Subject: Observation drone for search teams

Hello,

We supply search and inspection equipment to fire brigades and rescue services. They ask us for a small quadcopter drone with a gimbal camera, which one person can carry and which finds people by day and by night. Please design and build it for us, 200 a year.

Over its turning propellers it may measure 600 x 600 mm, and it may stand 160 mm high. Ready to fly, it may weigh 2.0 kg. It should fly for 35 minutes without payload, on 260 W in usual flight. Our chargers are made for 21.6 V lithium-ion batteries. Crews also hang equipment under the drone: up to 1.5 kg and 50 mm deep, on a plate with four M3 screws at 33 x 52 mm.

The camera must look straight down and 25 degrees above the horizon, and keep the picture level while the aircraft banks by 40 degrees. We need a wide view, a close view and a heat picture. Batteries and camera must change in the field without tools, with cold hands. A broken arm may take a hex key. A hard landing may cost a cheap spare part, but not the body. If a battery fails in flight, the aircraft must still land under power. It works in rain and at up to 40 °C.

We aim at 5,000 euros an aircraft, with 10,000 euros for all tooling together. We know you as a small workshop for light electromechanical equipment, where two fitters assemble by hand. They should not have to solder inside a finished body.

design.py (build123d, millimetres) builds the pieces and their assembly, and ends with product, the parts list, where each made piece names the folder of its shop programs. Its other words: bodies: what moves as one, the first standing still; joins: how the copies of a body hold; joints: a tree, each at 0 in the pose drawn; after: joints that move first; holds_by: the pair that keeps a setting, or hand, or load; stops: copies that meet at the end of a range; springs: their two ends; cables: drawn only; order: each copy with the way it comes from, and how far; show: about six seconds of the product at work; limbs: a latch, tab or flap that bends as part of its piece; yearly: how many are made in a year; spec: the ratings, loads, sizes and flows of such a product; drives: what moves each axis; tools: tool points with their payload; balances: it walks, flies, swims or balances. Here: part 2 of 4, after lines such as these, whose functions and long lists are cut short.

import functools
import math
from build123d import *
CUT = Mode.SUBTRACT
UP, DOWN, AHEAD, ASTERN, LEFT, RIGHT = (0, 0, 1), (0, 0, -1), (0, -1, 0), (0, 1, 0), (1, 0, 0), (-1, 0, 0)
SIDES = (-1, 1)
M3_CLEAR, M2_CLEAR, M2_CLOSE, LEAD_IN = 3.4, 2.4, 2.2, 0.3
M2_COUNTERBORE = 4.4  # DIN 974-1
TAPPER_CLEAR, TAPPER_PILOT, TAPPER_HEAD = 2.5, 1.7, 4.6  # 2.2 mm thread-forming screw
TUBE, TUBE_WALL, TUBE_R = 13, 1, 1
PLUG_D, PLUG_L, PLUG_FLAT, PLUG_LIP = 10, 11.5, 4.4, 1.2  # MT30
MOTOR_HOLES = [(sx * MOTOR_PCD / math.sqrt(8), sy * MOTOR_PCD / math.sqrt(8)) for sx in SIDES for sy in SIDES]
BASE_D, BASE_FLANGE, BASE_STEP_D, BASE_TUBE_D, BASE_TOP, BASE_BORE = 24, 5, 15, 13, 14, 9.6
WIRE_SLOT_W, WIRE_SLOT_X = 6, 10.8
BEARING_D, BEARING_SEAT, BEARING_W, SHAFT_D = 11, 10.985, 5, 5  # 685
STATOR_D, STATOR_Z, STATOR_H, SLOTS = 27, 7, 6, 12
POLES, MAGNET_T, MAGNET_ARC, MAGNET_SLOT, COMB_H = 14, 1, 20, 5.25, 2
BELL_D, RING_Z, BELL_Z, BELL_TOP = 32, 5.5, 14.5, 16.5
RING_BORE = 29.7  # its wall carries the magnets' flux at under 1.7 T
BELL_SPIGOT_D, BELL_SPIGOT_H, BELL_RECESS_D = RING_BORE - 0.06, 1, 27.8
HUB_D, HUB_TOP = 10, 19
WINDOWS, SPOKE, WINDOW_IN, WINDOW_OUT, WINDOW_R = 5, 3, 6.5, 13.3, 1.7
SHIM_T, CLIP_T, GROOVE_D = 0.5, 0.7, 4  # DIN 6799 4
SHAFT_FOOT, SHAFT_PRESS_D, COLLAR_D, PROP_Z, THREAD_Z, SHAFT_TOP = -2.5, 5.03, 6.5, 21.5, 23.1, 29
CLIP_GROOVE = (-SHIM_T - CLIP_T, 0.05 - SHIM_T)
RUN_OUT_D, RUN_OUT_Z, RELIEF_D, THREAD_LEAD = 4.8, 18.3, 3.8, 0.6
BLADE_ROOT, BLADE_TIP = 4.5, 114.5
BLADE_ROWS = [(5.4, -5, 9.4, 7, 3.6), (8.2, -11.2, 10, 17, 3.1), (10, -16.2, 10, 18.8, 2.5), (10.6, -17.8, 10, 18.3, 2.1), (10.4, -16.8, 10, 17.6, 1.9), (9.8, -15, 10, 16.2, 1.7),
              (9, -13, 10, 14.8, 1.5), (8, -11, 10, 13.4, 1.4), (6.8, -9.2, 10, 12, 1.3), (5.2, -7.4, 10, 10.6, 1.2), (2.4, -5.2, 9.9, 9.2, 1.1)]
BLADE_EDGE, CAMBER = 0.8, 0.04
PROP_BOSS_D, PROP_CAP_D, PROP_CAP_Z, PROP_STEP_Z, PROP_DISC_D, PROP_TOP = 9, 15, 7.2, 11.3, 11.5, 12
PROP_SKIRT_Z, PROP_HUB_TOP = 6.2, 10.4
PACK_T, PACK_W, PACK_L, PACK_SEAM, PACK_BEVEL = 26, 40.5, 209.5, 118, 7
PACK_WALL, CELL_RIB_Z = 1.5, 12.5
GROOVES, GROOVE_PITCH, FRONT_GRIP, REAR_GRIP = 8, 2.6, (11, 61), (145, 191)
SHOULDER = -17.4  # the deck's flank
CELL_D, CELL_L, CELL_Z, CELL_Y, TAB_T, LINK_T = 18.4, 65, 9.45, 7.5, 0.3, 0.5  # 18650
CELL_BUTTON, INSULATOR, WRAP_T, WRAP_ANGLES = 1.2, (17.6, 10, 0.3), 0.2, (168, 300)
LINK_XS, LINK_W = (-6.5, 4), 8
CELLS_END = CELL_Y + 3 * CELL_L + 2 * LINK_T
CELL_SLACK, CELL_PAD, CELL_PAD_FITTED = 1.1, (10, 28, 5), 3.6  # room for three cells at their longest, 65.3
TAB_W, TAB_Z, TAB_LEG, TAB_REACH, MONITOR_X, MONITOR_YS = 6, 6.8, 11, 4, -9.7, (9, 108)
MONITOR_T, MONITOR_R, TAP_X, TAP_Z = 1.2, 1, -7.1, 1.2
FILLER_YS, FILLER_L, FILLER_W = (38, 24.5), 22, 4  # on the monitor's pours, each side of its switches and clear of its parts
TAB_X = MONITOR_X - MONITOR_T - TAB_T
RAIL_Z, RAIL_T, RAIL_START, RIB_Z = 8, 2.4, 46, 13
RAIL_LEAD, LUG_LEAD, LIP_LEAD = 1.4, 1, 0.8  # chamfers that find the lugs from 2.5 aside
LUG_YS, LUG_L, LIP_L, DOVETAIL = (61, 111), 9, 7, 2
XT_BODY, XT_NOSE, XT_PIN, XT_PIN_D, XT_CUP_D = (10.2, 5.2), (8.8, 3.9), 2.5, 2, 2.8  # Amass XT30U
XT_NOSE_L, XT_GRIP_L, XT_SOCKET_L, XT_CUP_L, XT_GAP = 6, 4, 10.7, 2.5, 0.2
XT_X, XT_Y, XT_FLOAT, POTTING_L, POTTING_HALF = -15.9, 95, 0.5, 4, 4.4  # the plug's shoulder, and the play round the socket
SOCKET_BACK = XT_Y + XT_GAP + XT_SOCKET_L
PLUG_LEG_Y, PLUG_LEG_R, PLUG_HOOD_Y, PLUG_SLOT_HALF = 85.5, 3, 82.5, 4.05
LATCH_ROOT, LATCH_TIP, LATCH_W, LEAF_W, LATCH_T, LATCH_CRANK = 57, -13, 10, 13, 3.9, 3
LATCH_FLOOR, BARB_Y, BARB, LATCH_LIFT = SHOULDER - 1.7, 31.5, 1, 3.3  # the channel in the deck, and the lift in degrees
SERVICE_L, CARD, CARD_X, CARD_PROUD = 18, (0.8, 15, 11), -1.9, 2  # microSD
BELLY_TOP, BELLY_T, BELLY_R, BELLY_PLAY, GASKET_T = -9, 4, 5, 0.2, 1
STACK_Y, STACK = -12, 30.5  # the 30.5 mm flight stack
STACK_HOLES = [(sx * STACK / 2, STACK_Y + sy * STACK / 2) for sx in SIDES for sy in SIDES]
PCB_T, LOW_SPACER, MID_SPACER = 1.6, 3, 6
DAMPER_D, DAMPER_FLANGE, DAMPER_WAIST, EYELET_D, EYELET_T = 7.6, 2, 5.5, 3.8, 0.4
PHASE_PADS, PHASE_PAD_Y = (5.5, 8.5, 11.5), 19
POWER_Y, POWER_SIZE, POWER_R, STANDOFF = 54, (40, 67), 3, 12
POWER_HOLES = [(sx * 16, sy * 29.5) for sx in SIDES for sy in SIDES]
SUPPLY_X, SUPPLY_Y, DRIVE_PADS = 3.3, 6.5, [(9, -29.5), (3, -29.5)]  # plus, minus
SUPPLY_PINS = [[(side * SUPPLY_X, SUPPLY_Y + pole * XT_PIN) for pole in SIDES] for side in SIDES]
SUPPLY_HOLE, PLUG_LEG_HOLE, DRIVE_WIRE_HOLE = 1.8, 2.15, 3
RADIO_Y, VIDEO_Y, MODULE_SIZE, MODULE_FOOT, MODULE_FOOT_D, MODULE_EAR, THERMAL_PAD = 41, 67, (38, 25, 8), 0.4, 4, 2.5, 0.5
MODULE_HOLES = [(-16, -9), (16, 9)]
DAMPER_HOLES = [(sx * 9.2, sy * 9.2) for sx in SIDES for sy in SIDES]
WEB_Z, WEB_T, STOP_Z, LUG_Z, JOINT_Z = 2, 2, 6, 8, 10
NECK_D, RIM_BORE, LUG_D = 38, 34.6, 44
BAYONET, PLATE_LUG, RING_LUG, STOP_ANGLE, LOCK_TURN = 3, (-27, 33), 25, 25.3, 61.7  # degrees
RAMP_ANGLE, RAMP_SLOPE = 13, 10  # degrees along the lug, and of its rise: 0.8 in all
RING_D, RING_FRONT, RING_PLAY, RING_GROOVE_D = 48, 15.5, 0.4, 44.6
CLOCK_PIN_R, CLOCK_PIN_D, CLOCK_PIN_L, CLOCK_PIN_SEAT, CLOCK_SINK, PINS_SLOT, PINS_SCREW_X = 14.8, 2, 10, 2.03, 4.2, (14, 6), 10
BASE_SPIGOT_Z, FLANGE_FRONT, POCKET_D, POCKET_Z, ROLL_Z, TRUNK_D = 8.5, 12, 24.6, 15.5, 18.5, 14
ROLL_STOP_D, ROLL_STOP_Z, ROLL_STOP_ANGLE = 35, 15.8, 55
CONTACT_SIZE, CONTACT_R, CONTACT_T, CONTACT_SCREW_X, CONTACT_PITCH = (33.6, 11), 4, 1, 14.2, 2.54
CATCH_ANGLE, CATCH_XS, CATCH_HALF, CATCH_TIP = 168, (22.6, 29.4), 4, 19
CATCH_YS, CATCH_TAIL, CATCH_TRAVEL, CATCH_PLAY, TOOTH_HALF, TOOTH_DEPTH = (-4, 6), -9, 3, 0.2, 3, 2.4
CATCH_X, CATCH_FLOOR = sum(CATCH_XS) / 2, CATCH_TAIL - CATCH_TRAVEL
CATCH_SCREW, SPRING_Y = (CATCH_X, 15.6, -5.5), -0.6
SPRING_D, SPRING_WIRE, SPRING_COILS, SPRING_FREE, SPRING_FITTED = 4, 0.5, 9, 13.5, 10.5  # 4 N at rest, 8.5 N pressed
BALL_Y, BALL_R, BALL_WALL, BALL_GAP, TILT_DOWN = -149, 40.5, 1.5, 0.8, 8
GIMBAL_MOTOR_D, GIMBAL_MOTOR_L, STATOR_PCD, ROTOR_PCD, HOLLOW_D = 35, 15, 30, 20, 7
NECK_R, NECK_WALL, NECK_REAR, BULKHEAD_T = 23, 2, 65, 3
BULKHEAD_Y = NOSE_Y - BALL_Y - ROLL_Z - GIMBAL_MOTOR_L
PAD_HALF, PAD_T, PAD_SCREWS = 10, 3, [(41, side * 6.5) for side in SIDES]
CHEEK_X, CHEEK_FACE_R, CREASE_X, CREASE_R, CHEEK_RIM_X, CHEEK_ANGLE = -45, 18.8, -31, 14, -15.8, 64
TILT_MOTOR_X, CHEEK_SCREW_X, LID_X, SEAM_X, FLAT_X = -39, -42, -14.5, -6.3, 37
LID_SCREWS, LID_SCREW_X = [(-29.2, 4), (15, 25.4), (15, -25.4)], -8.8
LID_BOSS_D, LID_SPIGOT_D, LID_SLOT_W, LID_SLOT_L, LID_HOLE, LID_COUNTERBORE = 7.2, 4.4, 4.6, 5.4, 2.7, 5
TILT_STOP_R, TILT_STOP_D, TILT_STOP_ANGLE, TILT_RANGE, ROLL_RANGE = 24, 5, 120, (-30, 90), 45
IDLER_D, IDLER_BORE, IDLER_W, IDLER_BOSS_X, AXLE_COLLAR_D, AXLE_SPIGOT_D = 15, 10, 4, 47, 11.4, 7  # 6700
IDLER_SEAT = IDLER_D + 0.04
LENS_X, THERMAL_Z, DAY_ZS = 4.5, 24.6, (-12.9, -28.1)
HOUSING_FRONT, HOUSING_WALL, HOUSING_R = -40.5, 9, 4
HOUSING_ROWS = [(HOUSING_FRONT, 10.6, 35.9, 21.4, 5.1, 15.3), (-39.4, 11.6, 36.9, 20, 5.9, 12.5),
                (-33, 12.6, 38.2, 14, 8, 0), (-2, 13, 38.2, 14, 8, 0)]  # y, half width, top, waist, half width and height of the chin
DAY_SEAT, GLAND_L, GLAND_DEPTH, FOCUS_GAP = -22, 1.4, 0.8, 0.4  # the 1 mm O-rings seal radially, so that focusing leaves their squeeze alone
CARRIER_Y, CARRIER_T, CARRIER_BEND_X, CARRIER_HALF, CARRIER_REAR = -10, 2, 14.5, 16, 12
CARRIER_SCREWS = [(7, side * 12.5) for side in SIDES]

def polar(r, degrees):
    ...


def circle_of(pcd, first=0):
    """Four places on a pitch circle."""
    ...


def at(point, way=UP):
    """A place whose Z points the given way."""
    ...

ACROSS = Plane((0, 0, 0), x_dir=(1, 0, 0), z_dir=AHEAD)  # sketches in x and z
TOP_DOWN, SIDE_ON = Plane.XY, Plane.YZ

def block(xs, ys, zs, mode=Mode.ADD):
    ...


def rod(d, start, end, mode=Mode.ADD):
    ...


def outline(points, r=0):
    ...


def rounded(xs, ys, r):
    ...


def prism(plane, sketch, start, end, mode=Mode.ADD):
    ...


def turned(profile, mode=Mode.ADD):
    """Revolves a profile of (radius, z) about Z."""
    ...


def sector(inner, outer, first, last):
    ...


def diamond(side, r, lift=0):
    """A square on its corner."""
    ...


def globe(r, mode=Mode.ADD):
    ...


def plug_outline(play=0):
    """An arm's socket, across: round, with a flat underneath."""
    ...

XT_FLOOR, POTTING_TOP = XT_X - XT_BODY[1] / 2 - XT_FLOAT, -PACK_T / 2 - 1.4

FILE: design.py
def make_arm_plug():
    """The plug with the epoxy that pots it in the tube, drawn as one"""
    with BuildPart() as plug:
        prism(SIDE_ON, diamond(TUBE - 2 * TUBE_WALL - 0.1, 1.5), -8, 0)
        rod(7.4, (0, 0, 0), (PLUG_LIP + 5, 0, 0))
        block((0, PLUG_LIP + 5), (-4, 4), (-4, -3), CUT)  # key flat
    return plug.part


def make_arm_socket():
    with BuildPart() as socket:
        prism(SIDE_ON, plug_outline(), 0, PLUG_L)
        rod(7.5, (0, 0, 0), (5.2, 0, 0), CUT)
        block((0, 5.2), (-2.4, 2.4), (-4, -3.05))
    return socket.part


def make_compass():
    """It stands on edge in the leg's outer pocket, bonded to the wall; x = 0 is its back."""
    with BuildPart() as compass:
        block((0, 1), (-4.4, 4.4), (-4.6, 7.4))
        block((1, 2), (-1.5, 1.5), (-3.5, -0.5))
        block((1, 3.9), (-3, 3), (3, 7.4))
    return compass.part


def make_antenna():
    with BuildPart() as antenna:
        block((-3.5, 3.5), (-0.8, 0), (-9, 9))
        block((-1, 3), (-2.4, -0.8), (-3, 1))
    return antenna.part


# Rotor motors and propellers

# Turned outlines are (radius, z), listed from the end that stands out of the chuck.
BASE_OUTSIDE = [(BASE_TUBE_D / 2 - LEAD_IN, BASE_TOP), (BASE_TUBE_D / 2, BASE_TOP - LEAD_IN), (BASE_TUBE_D / 2, STATOR_Z), (BASE_STEP_D / 2, STATOR_Z), (BASE_STEP_D / 2, BASE_FLANGE),
                (BASE_D / 2 - 0.5, BASE_FLANGE), (BASE_D / 2, BASE_FLANGE - 0.5), (BASE_D / 2, 0)]
BASE_INSIDE = [(BEARING_SEAT / 2 + LEAD_IN, BASE_TOP), (BEARING_SEAT / 2, BASE_TOP - LEAD_IN), (BEARING_SEAT / 2, BASE_TOP - BEARING_W), (BASE_BORE / 2, BASE_TOP - BEARING_W),
               (BASE_BORE / 2, BEARING_W), (BEARING_SEAT / 2, BEARING_W), (BEARING_SEAT / 2, LEAD_IN), (BEARING_SEAT / 2 + LEAD_IN, 0)]


def wire_slot():
    with BuildSketch() as slot:
        with Locations((WIRE_SLOT_X + 2.5, 0)):
            SlotCenterToCenter(5, WIRE_SLOT_W)
    return slot.sketch


def make_motor_base():
    with BuildPart() as base:
        turned(BASE_OUTSIDE + BASE_INSIDE[::-1])
        with Locations(*[(x, y, BASE_FLANGE) for x, y in MOTOR_HOLES]):
            Hole(1.5, BASE_FLANGE)
        prism(TOP_DOWN, wire_slot(), 0, BASE_FLANGE, CUT)
    return base.part


def bell_window():
    with BuildSketch() as window:
        add(sector(WINDOW_IN, WINDOW_OUT, -180 / WINDOWS, 180 / WINDOWS))
        for side in SIDES:
            Rectangle(BELL_D, SPOKE, rotation=side * 180 / WINDOWS, mode=CUT)
        fillet(window.vertices(), WINDOW_R)
    return window.sketch


MAGNET_TOP = BELL_Z - BELL_SPIGOT_H
BELL_FOOT = MAGNET_TOP - COMB_H
BELL_OUTSIDE = [(HUB_D / 2 - 1.2, HUB_TOP), (HUB_D / 2, HUB_TOP - 1.2), (HUB_D / 2, BELL_TOP), (BELL_D / 2 - 0.6, BELL_TOP), (BELL_D / 2, BELL_TOP - 0.6), (BELL_D / 2, BELL_Z)]
BELL_SPIGOT = [(BELL_SPIGOT_D / 2, BELL_Z), (BELL_SPIGOT_D / 2, BELL_FOOT + LEAD_IN), (BELL_SPIGOT_D / 2 - LEAD_IN, BELL_FOOT)]


def make_bell():
    """Its spigot centres the flux ring, and ends in a comb that spaces the magnets. Each finished rotor is spun and trimmed with balancing putty"""
    with BuildPart() as bell:
        bore = SHAFT_D / 2
        turned(BELL_OUTSIDE + BELL_SPIGOT + [(BELL_RECESS_D / 2, BELL_FOOT), (BELL_RECESS_D / 2, BELL_Z), (bore, BELL_Z), (bore, HUB_TOP - LEAD_IN), (bore + LEAD_IN, HUB_TOP)])
        with BuildSketch(TOP_DOWN.offset(BELL_Z)):
            with PolarLocations(0, WINDOWS):
                add(bell_window())
        extrude(amount=BELL_TOP - BELL_Z, mode=CUT)
        with PolarLocations(0, POLES):
            block((BELL_RECESS_D / 2 - 1, BELL_D / 2), (-MAGNET_SLOT / 2, MAGNET_SLOT / 2), (BELL_FOOT, MAGNET_TOP), CUT)
    return bell.part


FLUX_OUTSIDE = [(BELL_D / 2 - 0.2, BELL_Z), (BELL_D / 2, BELL_Z - 0.2), (BELL_D / 2, RING_Z)]
FLUX_INSIDE = [(RING_BORE / 2 + 0.2, BELL_Z), (RING_BORE / 2, BELL_Z - 0.2), (RING_BORE / 2, RING_Z)]


def make_flux_ring():
    with BuildPart() as ring:
        turned(FLUX_OUTSIDE + FLUX_INSIDE[::-1])
    return ring.part


def make_shaft():
    """The M5 end is right-handed for anticlockwise motors and left-handed for clockwise ones."""
    with BuildPart() as shaft:
        r, (low, high) = SHAFT_D / 2, CLIP_GROOVE
        turned([(0, SHAFT_FOOT), (r - LEAD_IN, SHAFT_FOOT), (r, SHAFT_FOOT + LEAD_IN), (r, low), (GROOVE_D / 2, low), (GROOVE_D / 2, high), (r, high),
                (r, BELL_Z), (SHAFT_PRESS_D / 2, BELL_Z + LEAD_IN), (SHAFT_PRESS_D / 2, RUN_OUT_Z), (RUN_OUT_D / 2, RUN_OUT_Z), (RUN_OUT_D / 2, HUB_TOP), (COLLAR_D / 2, HUB_TOP),
                (COLLAR_D / 2, PROP_Z), (RELIEF_D / 2, PROP_Z), (RELIEF_D / 2, THREAD_Z), (r, THREAD_Z), (r, SHAFT_TOP - THREAD_LEAD), (r - THREAD_LEAD, SHAFT_TOP), (0, SHAFT_TOP)])
    return shaft.part


def make_stator():
    with BuildPart() as stator:
        with BuildSketch():
            Circle(8)
            with PolarLocations(0, SLOTS):
                add(sector(STATOR_D / 2 - 0.9, STATOR_D / 2, -12, 12))
            with PolarLocations(10.3, SLOTS):
                Rectangle(5.4, 1.8)
            Circle(BASE_TUBE_D / 2 + 0.02, mode=CUT)
        extrude(amount=STATOR_H)
    return stator.part


def make_winding():
    """Twelve coils, and the ring of links between them."""
    with BuildPart() as coil:
        prism(SIDE_ON, rounded((-2, 2), (-1, STATOR_H + 1), 1.5), 8.1, 12.3)
        block((8, 13), (-0.9, 0.9), (0, STATOR_H), CUT)
    with BuildPart() as winding:
        with PolarLocations(0, SLOTS):
            add(coil.part)
        turned([(7.7, -0.9), (8.8, -0.9), (8.8, -0.2), (7.7, -0.2)])
    return winding.part


def make_magnet():
    with BuildPart() as magnet:
        back = RING_BORE / 2 - 0.03
        prism(TOP_DOWN, sector(back - MAGNET_T, back, -MAGNET_ARC / 2, MAGNET_ARC / 2), STATOR_Z - 0.5, MAGNET_TOP)
    return magnet.part


def blade_line(k, hand, lift):
    """Points across a blade at row k, from the leading edge: its top for lift 1, its underside for -1, its middle for 0."""
    lead, trail, height, angle, thick = BLADE_ROWS[k]
    r, chord, points = BLADE_ROOT + k * (BLADE_TIP - BLADE_ROOT) / (len(BLADE_ROWS) - 1), lead - trail, []
    for s in (0, 0.06, 0.2, 0.4, 0.6, 0.8, 0.94, 1):
        swell = (BLADE_EDGE + (thick - BLADE_EDGE) * math.sin(math.pi * s ** 0.7)) / 2
        camber = CAMBER * chord * 4 * s * (1 - s)
        points.append((r, hand * (lead - s * chord), height - s * chord * math.tan(math.radians(angle)) + camber + lift * swell))
    return points


def blade_section(k, hand):
    top, under = blade_line(k, hand, 1), blade_line(k, hand, -1)
    with BuildLine() as section:
        Spline(*top)
        Line(top[-1], under[-1])
        Spline(*under[::-1])
        Line(under[0], top[0])
    return Face(section.wire())


def make_propeller_hub():
    """The bought propeller's metal hub. It screws onto the M5 shaft the way the propeller's drag turns it."""
    with BuildPart() as hub:
        turned([(SHAFT_D / 2, 0), (PROP_BOSS_D / 2 - LEAD_IN, 0), (PROP_BOSS_D / 2, LEAD_IN), (PROP_BOSS_D / 2, PROP_HUB_TOP), (SHAFT_D / 2, PROP_HUB_TOP)])
    return hub.part


@functools.cache
def make_propeller(hand):
    with BuildPart() as blade:
        loft([blade_section(k, hand) for k in range(len(BLADE_ROWS))])
    with BuildPart() as propeller:
        cap, disc = PROP_CAP_D / 2, PROP_DISC_D / 2
        turned([(0, PROP_SKIRT_Z), (cap - 1.2, PROP_SKIRT_Z), (cap, PROP_CAP_Z), (cap, PROP_STEP_Z - 0.4), (cap - 0.6, PROP_STEP_Z), (disc, PROP_STEP_Z), (disc - 0.3, PROP_TOP), (0, PROP_TOP)])
        with PolarLocations(0, 2):
            add(blade.part)
        rod(PROP_BOSS_D, (0, 0, 0), (0, 0, PROP_HUB_TOP), CUT)
    return propeller.part


# Packs

def pack_section(inset=0):
    return rounded((inset - PACK_T / 2, PACK_T / 2 - inset), (inset - PACK_W / 2, PACK_W / 2 - inset), PACK_T / 2 - 0.4 - inset)


def cell_room():
    """Inside the wall, with four ribs that hold the two rows of cells."""
    with BuildSketch() as room:
        add(pack_section(PACK_WALL))
        with Locations((0, -CELL_RIB_Z), (0, CELL_RIB_Z)):
            Rectangle(PACK_T, PACK_WALL, mode=CUT)
        with Locations((0, -CELL_Z), (0, CELL_Z)):
            Circle(CELL_D / 2 + 0.15)
    return room.sketch


def grip(ys):
    for k in range(GROOVES):
        z = (k - (GROOVES - 1) / 2) * GROOVE_PITCH
        x = math.sqrt((PACK_T / 2) ** 2 - max(abs(z) - (PACK_W - PACK_T) / 2, 0) ** 2)
        prism(ACROSS, outline([(x - 0.6, z - 0.8), (x + 0.5, z - 0.45), (x + 0.5, z + 0.45), (x - 0.6, z + 0.8)]), -ys[1], -ys[0])


@functools.cache
def make_pack_case():
    with BuildPart() as case:
        face = rounded((PACK_BEVEL - PACK_T / 2, PACK_T / 2 - PACK_BEVEL), (PACK_BEVEL + 2 - PACK_W / 2, PACK_W / 2 - PACK_BEVEL - 2), 1.5)
        loft([ACROSS * face, ACROSS.offset(-PACK_BEVEL) * pack_section()])
        prism(ACROSS, pack_section(), -PACK_SEAM, -PACK_BEVEL)
        chamfer(case.edges().group_by(Axis.Y)[-1], 0.5)
        grip(FRONT_GRIP)
        for side in SIDES:
            rail = [(-11.5, RAIL_Z), (SHOULDER + RAIL_LEAD, RAIL_Z), (SHOULDER, RAIL_Z + RAIL_LEAD), (SHOULDER, RAIL_Z + RAIL_T), (-11.5, RAIL_Z + RAIL_T)]
            prism(ACROSS, outline([(x, side * z) for x, z in rail]), -PACK_SEAM, -RAIL_START)
            prism(TOP_DOWN, outline([(-9, 8), (-13, 9), (SHOULDER, 15), (SHOULDER, 42), (-9, 44)]), side * RIB_Z, side * (RIB_Z + 2))
            for y in LUG_YS:
                edge, heel = RAIL_Z - DOVETAIL, RAIL_Z + RAIL_LEAD
                lip = [(SHOULDER, heel), (SHOULDER, edge + LIP_LEAD), (SHOULDER + LIP_LEAD, edge), (SHOULDER + 1, edge), (SHOULDER + 1 + DOVETAIL, RAIL_Z), (SHOULDER + 1 + DOVETAIL, heel)]
                prism(ACROSS, outline([(x, side * z) for x, z in lip]), -y - LIP_L, -y)
        back = LATCH_FLOOR + 0.2  # the latch: a thumb bends its leaf until it lies against the case
        crank = back - LATCH_CRANK
        leaf = [(-12.5, LUG_YS[0]), (back, LUG_YS[0]), (back, 24), (crank, 13), (crank + LATCH_T, 13), (back + LATCH_T, 26), (back + LATCH_T, LATCH_ROOT), (-12.5, LATCH_ROOT + 1)]
        thumb = [(crank, 13), (crank, -3), (-16.6, LATCH_TIP), (-13.8, LATCH_TIP), (-14.4, -2), (crank + LATCH_T, 4), (crank + LATCH_T, 13)]
        barb = [(back, BARB_Y + 4), (LATCH_FLOOR - BARB, BARB_Y + 0.8), (LATCH_FLOOR - BARB, BARB_Y), (back, BARB_Y)]
        for points, width in ((leaf, LEAF_W), (thumb, LATCH_W), (barb, LATCH_W)):
            prism(TOP_DOWN, outline(points), -width / 2, width / 2)
        for x, y in ((-16.9, LATCH_TIP + 0.9), (-17.6, LATCH_TIP + 2.3), (-13.95, LATCH_TIP + 0.9), (-14.05, LATCH_TIP + 2.3)):  # ridges round the thumb pad's tip
            rod(1, (x, y, -LATCH_W / 2), (x, y, LATCH_W / 2))
        block((SHOULDER + 0.3, -11.5), (LATCH_ROOT + 1, LUG_YS[0]), (-RAIL_Z - RAIL_LEAD, RAIL_Z + RAIL_LEAD))  # ties the latch's root to both rails
        hood, plug = XT_X - XT_BODY[1] / 2, XT_Y - XT_GRIP_L  # the plug stands against a hood, which is filled with epoxy round its legs through a hole
        block((hood, -12.5), (PLUG_HOOD_Y, plug), (-XT_BODY[0] / 2, XT_BODY[0] / 2))
        block((hood + 1, -13), (PLUG_HOOD_Y + PACK_WALL, plug), (-PLUG_SLOT_HALF, PLUG_SLOT_HALF), CUT)
        rod(2, (hood, PLUG_LEG_Y, 0), (XT_X, PLUG_LEG_Y, 0), CUT)
        block((-PACK_T / 2, -10), (PLUG_HOOD_Y + PACK_WALL, PACK_SEAM), (-PLUG_SLOT_HALF, PLUG_SLOT_HALF), CUT)  # the plug, already soldered, slides in along this slot
        prism(ACROSS, cell_room(), -PACK_SEAM, TAB_T - CELL_Y, CUT)
        for side in SIDES:  # hollow on both sides of the rib that the cells stand on
            prism(TOP_DOWN, outline([(side, CELL_Y - TAB_T), (side * 10, CELL_Y - TAB_T), (side * 5.6, 2), (side, 2)]), -11, 11, CUT)
    return case.part


def make_pack_cap():
    with BuildPart() as cap:
        prism(ACROSS, pack_section(), -PACK_L, -PACK_SEAM)
        fillet(cap.edges().group_by(Axis.Y)[-1], PACK_BEVEL)
        chamfer(cap.edges().group_by(Axis.Y)[0], 0.5)
        grip(REAR_GRIP)
        prism(ACROSS, cell_room(), -CELLS_END - TAB_T - CELL_SLACK, -PACK_SEAM, CUT)
        prism(ACROSS, rounded(*[(-size / 2 - 0.2, size / 2 + 0.2) for size in CELL_PAD[:2]], 1), -CELLS_END - TAB_T - CELL_PAD_FITTED, -CELLS_END, CUT)
        block((-PACK_T / 2, PACK_WALL + 0.1 - PACK_T / 2), (PLUG_LEG_Y + 3, PACK_SEAM + 1), (0.1 - PLUG_SLOT_HALF, PLUG_SLOT_HALF - 0.1))  # closes the case's slot
        for side in SIDES:
            wall, tip = PACK_T / 2 - PACK_WALL, PACK_SEAM - 8  # tongues, glued into the case
            tongue = [(wall + 0.5, PACK_SEAM + 4), (wall - 1.4, PACK_SEAM + 3), (wall - 1.4, tip), (wall - 0.7, tip), (wall - 0.1, tip + 1), (wall - 0.1, PACK_SEAM), (wall + 0.5, PACK_SEAM)]
            prism(TOP_DOWN, outline([(side * x, y) for x, y in tongue]), -7, 7)
    return cap.part


def make_cell():
    with BuildPart() as cell:
        turned([(0, 0), (8.8, 0), (CELL_D / 2, 0.5), (CELL_D / 2, CELL_L - 1.7), (8.8, CELL_L - CELL_BUTTON), (3.3, CELL_L - CELL_BUTTON), (3.3, CELL_L), (0, CELL_L)])
    return cell.part


def make_cell_wrap():
    """Fish paper on the can, toward the monitor and the other row. Built as it lies in the row at +Z, from the cell's bottom."""
    with BuildPart() as wrap:
        prism(ACROSS, sector(CELL_D / 2, CELL_D / 2 + WRAP_T, *WRAP_ANGLES), 0.2, CELL_L - CELL_BUTTON)
    return wrap.part


def make_cell_link():
    """Its fold points at the monitor, so that the links of the two rows stay 10.9 apart."""
    with BuildPart() as link:
        block(LINK_XS, (0, LINK_T), (-LINK_W / 2, LINK_W / 2))
    return link.part


def make_cell_tab():
    """Copper strip. Its leg is soldered to the back of the monitor, so that the board lies between it and the can; only then is it laser-welded to its cell"""
    with BuildPart() as tab:
        with BuildSketch():
            Polygon((TAB_REACH, 0), (TAB_REACH, TAB_T), (TAB_X + TAB_T, TAB_T), (TAB_X + TAB_T, TAB_LEG), (TAB_X, TAB_LEG), (TAB_X, 0), align=None)
        extrude(amount=TAB_W / 2, both=True)
        for corner, r in (((TAB_X, 0), 2 * TAB_T), ((TAB_X + TAB_T, TAB_T), TAB_T)):
            fillet(tab.edges().filter_by(Axis.Z).sort_by_distance((*corner, 0))[0], r)
    return tab.part


def make_cell_pad():
    """The cap squeezes it against the cells, by 28 to 46 % as their lengths grow; it is drawn as fitted."""
    with BuildPart() as pad:
        board(CELL_PAD[:2], 1, [], 0, CELL_PAD_FITTED + 0.3)
    return pad.part


def make_cell_bridge():
    """Copper strip, laser-welded across the two rear cells"""
    with BuildPart() as bridge:
        with BuildSketch():
            RectangleRounded(10, 2 * CELL_Z + 9, 2)
        extrude(amount=TAB_T)
    return bridge.part


MONITOR_Y, CELL_JOINTS = sum(MONITOR_YS) / 2, [CELL_Y + k * (CELL_L + LINK_T) - LINK_T / 2 for k in (1, 2)]
MONITOR = Plane((MONITOR_X - MONITOR_T, MONITOR_Y, 0), x_dir=ASTERN, z_dir=LEFT).location
MONITOR_SIZE = (MONITOR_YS[1] - MONITOR_YS[0], 16)
MONITOR_PINS = [(PLUG_LEG_Y - MONITOR_Y, side * XT_PIN) for side in (1, -1)]  # plus, minus
MONITOR_TAPS = [(y - MONITOR_Y, z) for y, z in ((101, -TAP_Z), (106, -TAP_Z), (103.5, 0), (106, TAP_Z), (101, TAP_Z))]  # from the lowest cell up


def make_pack_monitor():
    with BuildPart() as monitor:
        board(MONITOR_SIZE, MONITOR_R, MONITOR_PINS, PLUG_LEG_HOLE, MONITOR_T)
    return monitor.part


def make_gap_filler():
    """A bead that the monitor's edge squeezes against a front cell, which soaks up the board's heat. Built as it cures in the row at +Z, about its middle"""
    edge, ends = MONITOR_SIZE[1] / 2, (-FILLER_L / 2, FILLER_L / 2)
    with BuildPart() as filler:
        block((MONITOR_X, 0), ends, (edge - FILLER_W, edge))
        rod(CELL_D + 2 * WRAP_T, *[(0, y, CELL_Z) for y in ends], CUT)
    return filler.part


PLUG_LEG_START, PLUG_LEG_END = XT_Y - XT_GRIP_L - 0.4, MONITOR_X + 0.5


def make_plug_leg():
    """Copper wire from a cup of the plug to the monitor"""
    with BuildPart() as leg:
        with BuildLine() as path:
            FilletPolyline((XT_X, PLUG_LEG_START), (XT_X, PLUG_LEG_Y), (PLUG_LEG_END, PLUG_LEG_Y), radius=PLUG_LEG_R)
        with BuildSketch(Plane((XT_X, PLUG_LEG_START, 0), z_dir=AHEAD)):
            Circle(XT_PIN_D / 2)
        sweep(path=path.line)
    return leg.part


# XT30U connectors, built along Z from the plug's shoulder, with the plus pole at +X

def xt_outline(size, play=0):
    """Two cut corners at the minus pole key it."""
    a, b, key = size[0] / 2 + play, size[1] / 2 + play, size[1] / 4
    return outline([(a, -b), (a, b), (key - a, b), (-a, b - key), (-a, key - b), (key - a, -b)], 0.8)


def make_xt_plug(bore):
    with BuildPart() as plug:
        prism(TOP_DOWN, xt_outline(XT_NOSE), -XT_NOSE_L, 0)
        prism(TOP_DOWN, xt_outline(XT_BODY), 0, XT_GRIP_L)
        with Locations((-XT_PIN, 0), (XT_PIN, 0)):
            rod(XT_CUP_D, (0, 0, XT_GRIP_L), (0, 0, XT_GRIP_L + XT_CUP_L))
            rod(XT_PIN_D + 0.1, (0, 0, XT_GRIP_L + 0.3), (0, 0, XT_GRIP_L + XT_CUP_L), CUT)
            rod(bore, (0, 0, -XT_NOSE_L), (0, 0, -0.5), CUT)
    return plug.part


def make_xt_socket(tail_d):
    """Its tails are solder cups, or pins for a board."""
    with BuildPart() as socket:
        back = -XT_GAP - XT_SOCKET_L
        prism(TOP_DOWN, xt_outline(XT_BODY), back, -XT_GAP)
        prism(TOP_DOWN, xt_outline(XT_NOSE, 0.08), -XT_NOSE_L - XT_GAP, 0, CUT)
        with Locations((-XT_PIN, 0), (XT_PIN, 0)):
            rod(XT_PIN_D, (0, 0, back), (0, 0, -1))
            rod(tail_d, (0, 0, back - 3), (0, 0, back))
    return socket.part

def make_socket_potting():
    """Soft resin round the socket's cups and leads. Nothing else holds the socket, so it follows the plug and the dovetails carry the pack"""
    with BuildPart() as potting:
        block((XT_FLOOR + 0.02, POTTING_TOP - 0.02), (SOCKET_BACK, SOCKET_BACK + POTTING_L), (0.02 - POTTING_HALF, POTTING_HALF - 0.02))
        for side in SIDES:
            rod(XT_CUP_D + 0.04, (XT_X, SOCKET_BACK, side * XT_PIN), (XT_X, SOCKET_BACK + POTTING_L, side * XT_PIN), CUT)
    return potting.part


# Boards and modules

def board(size, r, holes, hole_d, thickness=PCB_T):
    with BuildSketch() as blank:
        RectangleRounded(*size, r)
        if holes:
            with Locations(*holes):
                Circle(hole_d / 2, mode=CUT)
    prism(TOP_DOWN, blank.sketch, 0, thickness)


def make_power_board():
    with BuildPart() as power:
        board(POWER_SIZE, POWER_R, POWER_HOLES, 3.2)
        for pads, d in ((sum(SUPPLY_PINS, []), SUPPLY_HOLE), (DRIVE_PADS, DRIVE_WIRE_HOLE)):
            with Locations(*pads):
                Hole(d / 2)
    return power.part


def make_contact_board():
    with BuildPart() as contacts:
        board(CONTACT_SIZE, CONTACT_R, CONTACT_SCREWS, M2_CLOSE, CONTACT_T)
    return contacts.part


def make_speed_controller():
    with BuildPart() as esc:
        board((38, 42), 3, [(x, y - STACK_Y) for x, y in STACK_HOLES], 3.2)
        with Locations((0, 0, -0.5)), GridLocations(6, 5.4, 4, 6):
            Box(5, 4.4, 1)  # transistors
        block((-12, 12), (-16.5, 16.5), (-LOW_SPACER, -1))  # heat spreader with its pad
        with Locations((0, -8, PCB_T + 0.5)), GridLocations(12, 8, 2, 2):
            Box(5, 5, 1)
        with Locations(*[(sx * x, sy * PHASE_PAD_Y, PCB_T + 0.4) for x in PHASE_PADS for sx in SIDES for sy in SIDES]):
            Box(2.2, 3.6, 0.8)
        with Locations(*[(side * 2.6, 11, PCB_T + 0.6) for side in SIDES]):
            Box(4, 6, 1.2)
        block((14, 18.5), (-5, 5), (PCB_T, PCB_T + 3))  # signal socket
    return esc.part


FC_PLUGS = {"speed": (15.5, 0), "power": (-3.1, 14.5), "radio": (3.1, 14.5), "gimbal": (0, -14.5), "receiver": (-8, -14.5), "right compass": (-15.5, 7), "left compass": (15.5, 7)}


def make_flight_controller():
    with BuildPart() as fc:
        board((39, 39), 4, [(x, y - STACK_Y) for x, y in STACK_HOLES], DAMPER_WAIST)
        block((-7, 7), (-7, 7), (PCB_T, PCB_T + 1.4))
        for x, y in ((-13, -5), (-13, 0.5)):  # inertial sensor, barometer
            block((x - 2, x + 2), (y - 2, y + 2), (PCB_T, PCB_T + 1))
        with Locations(*[(x, y, PCB_T + 1.5) for x, y in FC_PLUGS.values()]):
            Box(6, 5, 3)
    return fc.part


def make_module():
    """A shielded module with sockets on both ends, and two feet that set the squeeze of its thermal pad."""
    width, length, height = MODULE_SIZE
    with BuildPart() as module:
        board((width, length), 2, MODULE_HOLES, M2_CLOSE, MODULE_EAR)
        for x, y in MODULE_HOLES:
            rod(MODULE_FOOT_D, (x, y, -MODULE_FOOT), (x, y, 0))
            rod(M2_CLOSE, (x, y, -MODULE_FOOT), (x, y, 0), CUT)
        block((-13, 13), (1 - length / 2, length / 2 - 1), (MODULE_EAR, height))
        for side in SIDES:
            block((side * 13, side * 16), (-5.5, 5.5), (MODULE_EAR, MODULE_EAR + 4))
    return module.part


def make_thermal_pad():
    with BuildPart() as pad:
        board(MODULE_SIZE[:2], 2, MODULE_HOLES, MODULE_FOOT_D + 0.2, THERMAL_PAD)
    return pad.part


def make_receiver():
    with BuildPart() as receiver:
        board((22, 22), 1, [], 0, 1)
        block((-9, 9), (-9, 9), (1, 5))  # ceramic patch
        block((-5, 5), (-6, 4), (-2.2, 0))
        block((-3, 3), (11, 14), (0, 2.8))
        block((-3, 3), (10, 11), (0, 1))
    return receiver.part


def make_service_board():
    """It is pushed in through the port, edge on; y = 0 is the deck's face, where a plug and a fingernail get at its sockets."""
    with BuildPart() as service:
        floor = CARD[1] - CARD_PROUD
        block((-1, 0), (0, SERVICE_L), (-6, 6))
        block((-2.8, -1), (floor - 11, floor + 0.5), (-6, 6))  # microSD socket
        block((CARD_X - CARD[0] / 2, CARD_X + CARD[0] / 2), (0, floor), (-CARD[2] / 2 - 0.05, CARD[2] / 2 + 0.05), CUT)
        prism(ACROSS, rounded((0, 3.2), (-4.5, 4.5), 1.5), -7.4, 0)  # USB-C
        block((0, 2.9), (SERVICE_L - 4.5, SERVICE_L), (-3.5, 3.5))
    return service.part


def make_memory_card():
    with BuildPart() as card:
        block((-CARD[0] / 2, CARD[0] / 2), (0, CARD[1]), (-CARD[2] / 2, CARD[2] / 2))
    return card.part


def make_ring(outer, bore, height):
    """Spacers, shims and bearing rings."""
    with BuildPart() as ring:
        turned([(bore / 2, 0), (outer / 2, 0), (outer / 2, height), (bore / 2, height)])
    return ring.part


def make_damper(waist):
    """A grommet, as its eyelet squeezes it."""
    with BuildPart() as damper:
        low, high, bore, r = DAMPER_FLANGE, DAMPER_FLANGE + waist, EYELET_D / 2, DAMPER_D / 2
        turned([(bore, 0), (r, 0), (r, low), (DAMPER_WAIST / 2, low), (DAMPER_WAIST / 2, high), (r, high), (r, high + low), (bore, high + low)])
    return damper.part


def make_eyelet(waist):
    """The screw clamps through it, not through the grommet."""
    with BuildPart() as eyelet:
        top = waist + 2 * DAMPER_FLANGE
        turned([(1.55, 0), (EYELET_D / 2, 0), (EYELET_D / 2, top), (DAMPER_D / 2, top), (DAMPER_D / 2, top + EYELET_T), (1.55, top + EYELET_T)])
    return eyelet.part


def make_standoff():
    with BuildPart() as standoff:
        with BuildSketch():
            RegularPolygon(2.5, 6, major_radius=False)
        extrude(amount=STANDOFF)
        rod(3, (0, 0, -BELLY_T), (0, 0, 0))
        rod(3, (0, 0, STANDOFF - 7), (0, 0, STANDOFF), CUT)
    return standoff.part


# Gimbal coupling, built along Z from the nose

def bayonet_gaps(first, last):
    return [(120 * k + 90 + first, 120 * k + 90 + last) for k in range(BAYONET)]


NOTCH_MOUTH, GAP_MOUTH, ROOT_R = LUG_D / 2 + 4, NECK_D / 2 - 3, 1.1


def notch(inner, first, last):
    """A gap cut from outside, with the cutter's radius at its root."""
    with BuildSketch() as gap:
        add(sector(inner, NOTCH_MOUTH, first, last))
        fillet(gap.vertices().sort_by_distance((0, 0, 0))[:2], ROOT_R)
    return gap.sketch


PLATE_GAPS = bayonet_gaps(PLATE_LUG[1], 120 + PLATE_LUG[0])
PLATE_RELIEFS = bayonet_gaps(PLATE_LUG[0] - 10, STOP_ANGLE + 1.5)
RING_GAPS = bayonet_gaps(RING_LUG, 120 - RING_LUG)
CLOCK_PIN = (0, CLOCK_PIN_R)
PINS_SCREWS = [(side * PINS_SCREW_X, 0) for side in SIDES]
CONTACT_SCREWS = [(side * CONTACT_SCREW_X, 0) for side in SIDES]


def pins_slot():
    return rounded((-PINS_SLOT[0] / 2, PINS_SLOT[0] / 2), (-PINS_SLOT[1] / 2, PINS_SLOT[1] / 2), 1.5)


PLATE_OUTSIDE = [(LUG_D / 2 - LEAD_IN, JOINT_Z), (LUG_D / 2, JOINT_Z - LEAD_IN), (LUG_D / 2, STOP_Z)]
PLATE_INSIDE = [(RIM_BORE / 2 + LEAD_IN, JOINT_Z), (RIM_BORE / 2, JOINT_Z - LEAD_IN), (RIM_BORE / 2, WEB_Z + WEB_T)]


RAMP_TOP = 90 + PLATE_LUG[0] + RAMP_ANGLE


def lug_ramp():
    """What is cut from behind a lug's entering end, so that the lock ring draws itself in."""
    with BuildPart() as wedge:
        prism(TOP_DOWN, sector(NECK_D / 2 + 0.03, NOTCH_MOUTH, RAMP_TOP - RAMP_ANGLE - 5, RAMP_TOP + 5), LUG_Z - 1, JOINT_Z)
        split(bisect_by=Plane(Pos(0, 0, LUG_Z) * Rot(0, 0, RAMP_TOP) * Rot(-RAMP_SLOPE, 0, 0)), keep=Keep.BOTTOM)
    return wedge.part


def make_coupling_plate():
    """Its clocking pin stands ahead of the contacts: in any other turn it meets the face of the base's spigot, and the gimbal stays 3.5 off."""
    with BuildPart() as plate:
        turned(PLATE_OUTSIDE + [(NECK_D / 2, STOP_Z), (NECK_D / 2, WEB_Z), (0, WEB_Z), (0, WEB_Z + WEB_T)] + PLATE_INSIDE[::-1])
        with PolarLocations(0, BAYONET):
            add(lug_ramp(), mode=CUT)
        for first, last in PLATE_GAPS:
            prism(TOP_DOWN, notch(NECK_D / 2, first, last), STOP_Z, JOINT_Z, CUT)
        for first, last in PLATE_RELIEFS:
            prism(TOP_DOWN, notch(NECK_D / 2, first, last), STOP_Z, LUG_Z, CUT)
        prism(TOP_DOWN, pins_slot(), WEB_Z, WEB_Z + WEB_T, CUT)
        for places, d in ((DAMPER_HOLES, DAMPER_WAIST), (PINS_SCREWS, 2), ([CLOCK_PIN], CLOCK_PIN_SEAT)):
            with Locations(*places):
                Hole(d / 2)
    return plate.part


def ring_gap(first, last):
    with BuildSketch() as gap:
        add(sector(GAP_MOUTH, RING_GROOVE_D / 2, first, last))
        fillet(gap.vertices().sort_by_distance((0, 0, 0))[2:], ROOT_R)
    return gap.sketch


LOCK_BORE, LOCK_GROOVE = NECK_D + RING_PLAY, (LUG_Z - 0.05, FLANGE_FRONT + 0.05)  # the spring pins take up the play
LOCK_OUTSIDE = [(RING_D / 2 - 0.5, STOP_Z), (RING_D / 2, STOP_Z + 0.5), (RING_D / 2, RING_FRONT - 0.5), (RING_D / 2 - 0.5, RING_FRONT)]
LOCK_INSIDE = [(LOCK_BORE / 2 + LEAD_IN, STOP_Z), (LOCK_BORE / 2, STOP_Z + LEAD_IN), (LOCK_BORE / 2, RING_FRONT)]


def tooth_notch():
    with BuildSketch() as gap:
        with Locations(Rot(0, 0, CATCH_ANGLE) * Pos(RING_D / 2 - 0.8, 0)):
            RectangleRounded(9.6, 2 * (TOOTH_HALF + CATCH_PLAY), 2.2)
    return gap.sketch


def make_lock_ring():
    with BuildPart() as ring:
        turned(LOCK_OUTSIDE + LOCK_INSIDE[::-1])
        rod(RING_GROOVE_D, (0, 0, LOCK_GROOVE[0]), (0, 0, LOCK_GROOVE[1]), CUT)
        for first, last in RING_GAPS:
            prism(TOP_DOWN, ring_gap(first, last), STOP_Z, LUG_Z, CUT)
        with BuildSketch(TOP_DOWN.offset(STOP_Z)):  # a notch for the latch after each lug, whichever way round the ring starts
            with PolarLocations(0, BAYONET):
                add(tooth_notch())
        extrude(amount=TOOTH_DEPTH + CATCH_PLAY, mode=CUT)
    return ring.part


def roll_stop():
    return notch(ROLL_STOP_D / 2, -90 - ROLL_STOP_ANGLE, -90 + ROLL_STOP_ANGLE)


SPIGOT_R, M2_DRILL, CONTACT_THREAD, CONTACT_PILOT, CLOCK_HOLE = RIM_BORE / 2 - 0.04, 1.6, 5, 6.5, 4.5
MOUNT_OUTSIDE = [(SPIGOT_R - LEAD_IN, BASE_SPIGOT_Z), (SPIGOT_R, BASE_SPIGOT_Z + LEAD_IN), (SPIGOT_R, JOINT_Z), (LUG_D / 2, JOINT_Z), (LUG_D / 2, FLANGE_FRONT)]
MOUNT_NECK = [(NECK_D / 2, FLANGE_FRONT), (NECK_D / 2, ROLL_Z - LEAD_IN), (NECK_D / 2 - LEAD_IN, ROLL_Z)]
MOUNT_INSIDE = [(POCKET_D / 2, BASE_SPIGOT_Z), (POCKET_D / 2, POCKET_Z), (TRUNK_D / 2, POCKET_Z), (TRUNK_D / 2, ROLL_Z)]


def make_gimbal_base():
    with BuildPart() as base:
        turned(MOUNT_OUTSIDE + MOUNT_NECK + MOUNT_INSIDE[::-1])
        for first, last in PLATE_GAPS:
            prism(TOP_DOWN, notch(NECK_D / 2, first, last), JOINT_Z, FLANGE_FRONT, CUT)
        prism(TOP_DOWN, roll_stop(), ROLL_STOP_Z, ROLL_Z, CUT)
        for x, y in circle_of(ROTOR_PCD, 45):
            rod(M2_CLOSE, (x, y, POCKET_Z), (x, y, ROLL_Z), CUT)
        with Locations(at((*CLOCK_PIN, BASE_SPIGOT_Z), DOWN)):
            CounterSinkHole(CLOCK_PIN_D / 2 + 0.05, CLOCK_SINK / 2, CLOCK_HOLE, 90)
        for x, y in CONTACT_SCREWS:
            rod(2, (x, y, BASE_SPIGOT_Z), (x, y, BASE_SPIGOT_Z + CONTACT_THREAD), CUT)
            rod(M2_DRILL, (x, y, BASE_SPIGOT_Z), (x, y, BASE_SPIGOT_Z + CONTACT_PILOT), CUT)
    return base.part


def make_gimbal_latch():
    """A bolt in the nose. Its spring holds its tooth in the lock ring until a thumb pushes it aft; the ring itself pushes it aft when the gimbal goes on."""
    with BuildPart() as latch:
        (inner, outer), clear, shoulder = CATCH_XS, RING_D / 2 + 0.6, STOP_Z - 0.4
        block(CATCH_XS, CATCH_YS, (CATCH_TAIL, 0))
        prism(ACROSS, outline([(inner, 0), (outer, 0), (outer, CATCH_TIP - 1.5), (outer - 1.5, CATCH_TIP), (clear, CATCH_TIP), (clear, shoulder), (inner, shoulder)]), -CATCH_HALF, CATCH_HALF)
        block((inner, clear), (-TOOTH_HALF, TOOTH_HALF), (shoulder, STOP_Z + TOOTH_DEPTH))
        rod(7, (outer + 2.4, 0, 1.5), (outer + 2.4, 0, CATCH_TIP - 4), CUT)  # scoop for the thumb
        rod(SPRING_D + 0.4, (CATCH_X, SPRING_Y, CATCH_TAIL), (CATCH_X, SPRING_Y, CATCH_FLOOR + SPRING_FITTED), CUT)
        rear = CATCH_SCREW[2] - 1.5  # the way of the screw that keeps it in
        prism(ACROSS, rounded((CATCH_X - 1.8, CATCH_X + 1.8), (rear, rear + CATCH_TRAVEL + 3.4), 1), -CATCH_YS[1], 3 - CATCH_YS[1], CUT)
    return latch.part


def make_latch_spring():
    return make_ring(SPRING_D, SPRING_D - 2 * SPRING_WIRE, SPRING_FITTED)


def make_spring_pins():
    """Drawn with its plungers pressed in by 0.7 of their 1.4 mm."""
    with BuildPart() as pins:
        face = WEB_Z + WEB_T
        prism(TOP_DOWN, rounded((-6.9, 6.9), (-2.9, 2.9), 1.5), WEB_Z - 1, face + 2)
        prism(TOP_DOWN, rounded((-12.4, 12.4), (-2.9, 2.9), 2), face, face + 1)
        with Locations((0, 0, face + 2)), GridLocations(CONTACT_PITCH, CONTACT_PITCH, 5, 2):
            Cylinder(0.5, BASE_SPIGOT_Z - CONTACT_T - face - 2, align=(Align.CENTER, Align.CENTER, Align.MIN))
        for x, y in PINS_SCREWS:
            rod(2.2, (x, y, face), (x, y, face + 1), CUT)
    return pins.part


# Yoke and ball, built about the centre of the ball

def make_gimbal_stator():
    with BuildPart() as stator:
        turned([(4.55, 0), (GIMBAL_MOTOR_D / 2, 0), (GIMBAL_MOTOR_D / 2, 4), (14, 4), (14, 11.2), (4.55, 11.2)])
        for x, y in circle_of(STATOR_PCD):
            rod(2, (x, y, 0), (x, y, 3.8), CUT)
        with Locations(Rot(0, 0, 135)):
            block((5.5, 8.5), (-2.5, 2.5), (-2.8, 0))  # socket for phases and encoder
    return stator.part


def make_gimbal_rotor():
    with BuildPart() as rotor:
        r = GIMBAL_MOTOR_D / 2
        turned([(HOLLOW_D / 2, 0.5), (4.5, 0.5), (4.5, 11.3), (14.4, 11.3), (14.4, 4.4), (r, 4.4), (r, GIMBAL_MOTOR_L - 0.6), (r - 0.6, GIMBAL_MOTOR_L), (HOLLOW_D / 2, GIMBAL_MOTOR_L)])
        for x, y in circle_of(ROTOR_PCD):
            rod(2, (x, y, GIMBAL_MOTOR_L - 3.6), (x, y, GIMBAL_MOTOR_L), CUT)
    return rotor.part


def make_neck():
    with BuildPart() as neck:
        rod(2 * NECK_R, (0, NECK_REAR, 0), (0, 30, 0))
        chamfer(neck.edges().group_by(Axis.Y)[-1], 0.6)
        block((-NECK_R, NECK_R), (30, BULKHEAD_Y), (-PAD_HALF, PAD_HALF))
        rod(2 * (NECK_R - NECK_WALL), (0, NECK_REAR, 0), (0, BULKHEAD_Y, 0), CUT)
        rod(2 * (NECK_R - NECK_WALL), (0, BULKHEAD_Y - BULKHEAD_T, 0), (0, 29, 0), CUT)
        for side in SIDES:
            block((side * 14, side * (NECK_R - 1)), (30, BULKHEAD_Y - 1), (-PAD_HALF, PAD_HALF))
            block((side * (NECK_R - 1), side * (NECK_R + 1)), (30, BULKHEAD_Y), (-4, 4), CUT)  # keyway that clocks cheek and arm
            for y, z in PAD_SCREWS:
                rod(TAPPER_PILOT, (side * NECK_R, y, z), (side * 15, y, z), CUT)
        block((-2, 2), (NECK_REAR - 2.2, NECK_REAR), (-NECK_R + 1, -GIMBAL_MOTOR_D / 2 - 0.3))  # roll stop
        globe(BALL_R + BALL_GAP, CUT)
        block((LENS_X - 9, LENS_X + 9), (30, 37.8), (-NECK_R, -15), CUT)  # room for the lowest lens and its gland with the tilt at its lower stop
        rod(19, (0, BULKHEAD_Y + 1, 0), (0, 40, 0), CUT)
        block((-NECK_R - 1, 0), (39.5, BULKHEAD_Y - BULKHEAD_T), (-2.8, 2.8), CUT)  # cable way
        for x, z in circle_of(STATOR_PCD, 45):
            rod(M2_CLEAR, (x, BULKHEAD_Y, z), (x, 42, z), CUT)
    return neck.part


def pad_holes(side):
    block((side * (NECK_R - 0.9), side * NECK_R), (BULKHEAD_Y - 2.3, BULKHEAD_Y), (-3.85, 3.85))
    for y, z in PAD_SCREWS:
        rod(TAPPER_CLEAR, (side * NECK_R, y, z), (side * (NECK_R + PAD_T), y, z), CUT)
        rod(TAPPER_HEAD, (side * (NECK_R + PAD_T), y, z), (side * 45, y, z), CUT)


def cheek_form(wall):
    """A band of the sphere, and a cone out to the flat face."""
    r, face = BALL_R - wall, CHEEK_X + 1.3 * wall
    on_sphere = lambda x: (x, math.sqrt(r * r - x * x))
    crease, rim = on_sphere(CREASE_X + 0.7 * wall), on_sphere(CHEEK_RIM_X)
    with BuildSketch() as half:
        with BuildLine():
            Polyline(rim, (CHEEK_RIM_X, 0), (face, 0), (face, CHEEK_FACE_R - 0.2 * wall), crease)
            ThreePointArc(crease, on_sphere(-23), rim)
        make_face()
        if not wall:
            fillet(half.vertices().sort_by_distance((face, CHEEK_FACE_R, 0))[0], 2)
            fillet(half.vertices().sort_by_distance((*crease, 0))[0], CREASE_R)
    return half.sketch


def make_cheek():
    with BuildPart() as cheek:
        prism(TOP_DOWN, outline([(-NECK_R, BULKHEAD_Y), (-NECK_R - 5, BULKHEAD_Y), (-43.5, 20.5), (-43.5, 10), (-NECK_R, 10)]), -PAD_HALF, PAD_HALF)
        chamfer([e for e in cheek.edges() if e.length > 28 and e.center().X < -30 and abs(e.center().Z) > 1], 1.5)
        revolve(cheek_form(0), Axis.X)
        revolve(cheek_form(BALL_WALL), Axis.X, mode=CUT)
        prism(TOP_DOWN, outline([(-NECK_R + 1, 45), (-26, 45), (-42.2, 19), (-42.2, 10), (-NECK_R + 1, 20)]), -2.8, 2.8, CUT)  # cable way
        for y, z in circle_of(STATOR_PCD, CHEEK_ANGLE):
            rod(M2_COUNTERBORE + 2, (CHEEK_X + 1, y, z), (TILT_MOTOR_X, y, z))
            rod(M2_CLEAR, (CHEEK_X, y, z), (TILT_MOTOR_X, y, z), CUT)
            rod(M2_COUNTERBORE, (CHEEK_X, y, z), (CHEEK_SCREW_X, y, z), CUT)
        foot, edge = TILT_STOP_R - 2.5, CHEEK_RIM_X - 1  # two ribs along the wall stop the tilt, 4 degrees past its range
        rib = outline([(edge, foot), (edge, 31.8), (edge - 1.2, 31.8), (edge - 1.2, 35.3), (-24, 31.6), (-30, 26), (-38, foot)])
        for angle in (TILT_RANGE[0] - 14, TILT_RANGE[1] + 14):
            prism(Plane(Rot(angle + TILT_STOP_ANGLE, 0, 0)), rib, -1.6, 1.6)
        pad_holes(-1)
    return cheek.part


def make_idler_arm():
    with BuildPart() as arm:
        with BuildSketch() as plan:
            with BuildLine():
                Polyline((IDLER_BOSS_X - 1, 0), (NECK_R, 0), (NECK_R, BULKHEAD_Y), (NECK_R + 4.5, BULKHEAD_Y))
                ThreePointArc((NECK_R + 4.5, BULKHEAD_Y), (40, 26), (IDLER_BOSS_X - 1, 0))
            make_face()
        prism(TOP_DOWN, plan.sketch, -PAD_HALF, PAD_HALF)
        prism(SIDE_ON, outline([(-1, -6), (24, -6), (36, -PAD_HALF), (50, -PAD_HALF), (50, PAD_HALF), (36, PAD_HALF), (24, 6), (-1, 6)]), 0, 50, Mode.INTERSECT)
        globe(BALL_R + BALL_GAP, CUT)
        with Locations(at((FLAT_X + 1, 0, 0), LEFT)):
            Cone(9.5, 6.5, IDLER_BOSS_X - FLAT_X - 1, align=(Align.CENTER, Align.CENTER, Align.MIN))
        rod(AXLE_SPIGOT_D + 0.1, (FLAT_X + 1, 0, 0), (FLAT_X + 4, 0, 0), CUT)
        with Locations(at((IDLER_BOSS_X, 0, 0), LEFT)):
            CounterSinkHole(M3_CLEAR / 2, 3.4, 8, 90)
        pad_holes(1)
    return arm.part


AXLE_R, AXLE_END = IDLER_BORE / 2 - 0.005, 3.7
AXLE_SEAT = [(AXLE_R - LEAD_IN, -IDLER_W), (AXLE_R, LEAD_IN - IDLER_W), (AXLE_R, 0), (AXLE_COLLAR_D / 2, 0), (AXLE_COLLAR_D / 2, 1)]
AXLE_SPIGOT = [(AXLE_SPIGOT_D / 2, 1), (AXLE_SPIGOT_D / 2, AXLE_END - LEAD_IN), (AXLE_SPIGOT_D / 2 - LEAD_IN, AXLE_END)]


def make_idler_axle():
    """Built along Z from the bearing's outer face."""
    with BuildPart() as axle:
        turned(AXLE_SEAT + AXLE_SPIGOT + [(1.5, AXLE_END), (1.5, -IDLER_W)])
    return axle.part


@functools.cache
def ball_skin():
    def shield(half, top, waist, chin, bottom):
        side = [(half, top), (half, waist), (chin, bottom)]
        return outline([(LENS_X + x, z) for x, z in side] + [(LENS_X - x, z) for x, z in side[::-1]], HOUSING_R)

    with BuildPart() as housing:
        loft([ACROSS.offset(-y) * shield(*row) for y, *row in HOUSING_ROWS], ruled=True)
    with BuildPart() as skin:
        globe(BALL_R)
        add(housing.part)
        loft([TOP_DOWN.offset(z) * rounded(xs, ys, 2.5) for z, xs, ys in ((30, (-4, 22.5), (-27, 16)), (39.6, (5, 20.4), (-25, 4)))])
        split(bisect_by=Plane((FLAT_X, 0, 0), z_dir=RIGHT))
    with BuildPart() as room:
        globe(BALL_R - BALL_WALL)
        split(bisect_by=Plane((FLAT_X - BALL_WALL, 0, 0), z_dir=RIGHT))
        block((SEAM_X, 2 * LENS_X - SEAM_X), (HOUSING_FRONT + HOUSING_WALL, -6), (THERMAL_Z - 10.9, THERMAL_Z + 10.9))
    with BuildPart() as hollow:
        add(skin.part)
        add(room.part, mode=CUT)
    return hollow.part


def make_ball_shell():
    """The lid's three spigots stand in radial slots, which centre it on the tilt axis however the two pieces shrink."""
    with BuildPart() as fittings:
        for y, z in LID_SCREWS:
            rod(LID_BOSS_D, (SEAM_X, y, z), (SEAM_X + 9, y, z))
            with Locations(Rot(math.degrees(math.atan2(z, y)), 0, 0)):
                block((SEAM_X, SEAM_X + 9), (31, BALL_R), (-1, 1))
        for y, z in CARRIER_SCREWS:
            rod(6, (CARRIER_BEND_X + 2 * CARRIER_T, y, z), (BALL_R, y, z))
        rod(IDLER_D + 4, (FLAT_X - IDLER_W - 1.5, 0, 0), (FLAT_X, 0, 0))
        for z in DAY_ZS:  # a closed tube joins each daylight lens's gland to the skin
            rod(14.6, (LENS_X, DAY_SEAT + 1.5, z), (LENS_X, -BALL_R, z))
        globe(BALL_R - 0.5, Mode.INTERSECT)
        block((FLAT_X - 0.5, BALL_R), (-20, 20), (-20, 20), CUT)
    with BuildPart() as shell:
        add(ball_skin())
        split(bisect_by=SIDE_ON.offset(SEAM_X))
        add(fittings.part)
        rod(14.4, (LENS_X, DAY_SEAT + 1.5, DAY_ZS[1]), (LENS_X, DAY_SEAT - 3, DAY_ZS[1]))
        for z in DAY_ZS:
            rod(12.3, (LENS_X, DAY_SEAT - GLAND_L, z), (LENS_X, -50, z), CUT)
            rod(8 + 2 * GLAND_DEPTH, (LENS_X, DAY_SEAT, z), (LENS_X, DAY_SEAT - GLAND_L, z), CUT)
            rod(8.3, (LENS_X, DAY_SEAT + 2, z), (LENS_X, DAY_SEAT, z), CUT)
        rod(13.3, (LENS_X, HOUSING_FRONT, THERMAL_Z), (LENS_X, HOUSING_FRONT + HOUSING_WALL + 1, THERMAL_Z), CUT)
        rod(13 + 2 * GLAND_DEPTH, (LENS_X, HOUSING_FRONT, THERMAL_Z), (LENS_X, HOUSING_FRONT + GLAND_L, THERMAL_Z), CUT)
        rod(IDLER_SEAT, (FLAT_X - IDLER_W, 0, 0), (FLAT_X, 0, 0), CUT)
        rod(IDLER_D - 1.6, (FLAT_X - IDLER_W - 0.5, 0, 0), (FLAT_X, 0, 0), CUT)
        for y, z in LID_SCREWS:
            rod(TAPPER_PILOT, (SEAM_X, y, z), (SEAM_X + 8, y, z), CUT)
            with BuildSketch(SIDE_ON.offset(SEAM_X)), Locations((y, z)):
                SlotOverall(LID_SLOT_L, LID_SLOT_W, rotation=math.degrees(math.atan2(z, y)))
            extrude(amount=1.2, mode=CUT)
        for y, z in CARRIER_SCREWS:
            rod(TAPPER_PILOT, (CARRIER_BEND_X, y, z), (CARRIER_BEND_X + 10, y, z), CUT)
    return shell.part


def make_ball_lid():
    hub = TILT_MOTOR_X + GIMBAL_MOTOR_L
    with BuildPart() as lid:
        add(ball_skin())
        split(bisect_by=SIDE_ON.offset(SEAM_X), keep=Keep.BOTTOM)
        split(bisect_by=SIDE_ON.offset(LID_X))
        wall = [(hub, 4.5), (hub, 13.5), (LID_X, 17), (LID_X, 33), (LID_X - 2.6, 33), (LID_X - 2.6, 34.1), (LID_X, 34.6), (LID_X, 37), (LID_X + 1.5, 37.6), (LID_X + 1.5, 15.8), (hub + 3, 12.6), (hub + 3, 4.5)]
        revolve(outline(wall), Axis.X)
        for y, z in LID_SCREWS:
            rod(LID_BOSS_D, (LID_X, y, z), (SEAM_X, y, z))
            rod(LID_SPIGOT_D, (SEAM_X, y, z), (SEAM_X + 1, y, z))
            rod(LID_HOLE, (LID_X, y, z), (SEAM_X + 1, y, z), CUT)
            rod(LID_COUNTERBORE, (LID_X, y, z), (LID_SCREW_X, y, z), CUT)
        for y, z in circle_of(ROTOR_PCD):
            rod(M2_CLEAR, (hub, y, z), (hub + 3, y, z), CUT)
        y, z = polar(TILT_STOP_R, TILT_STOP_ANGLE)
        rod(TILT_STOP_D, (LID_X - 4.5, y, z), (LID_X + 1, y, z))  # tilt stop
    return lid.part
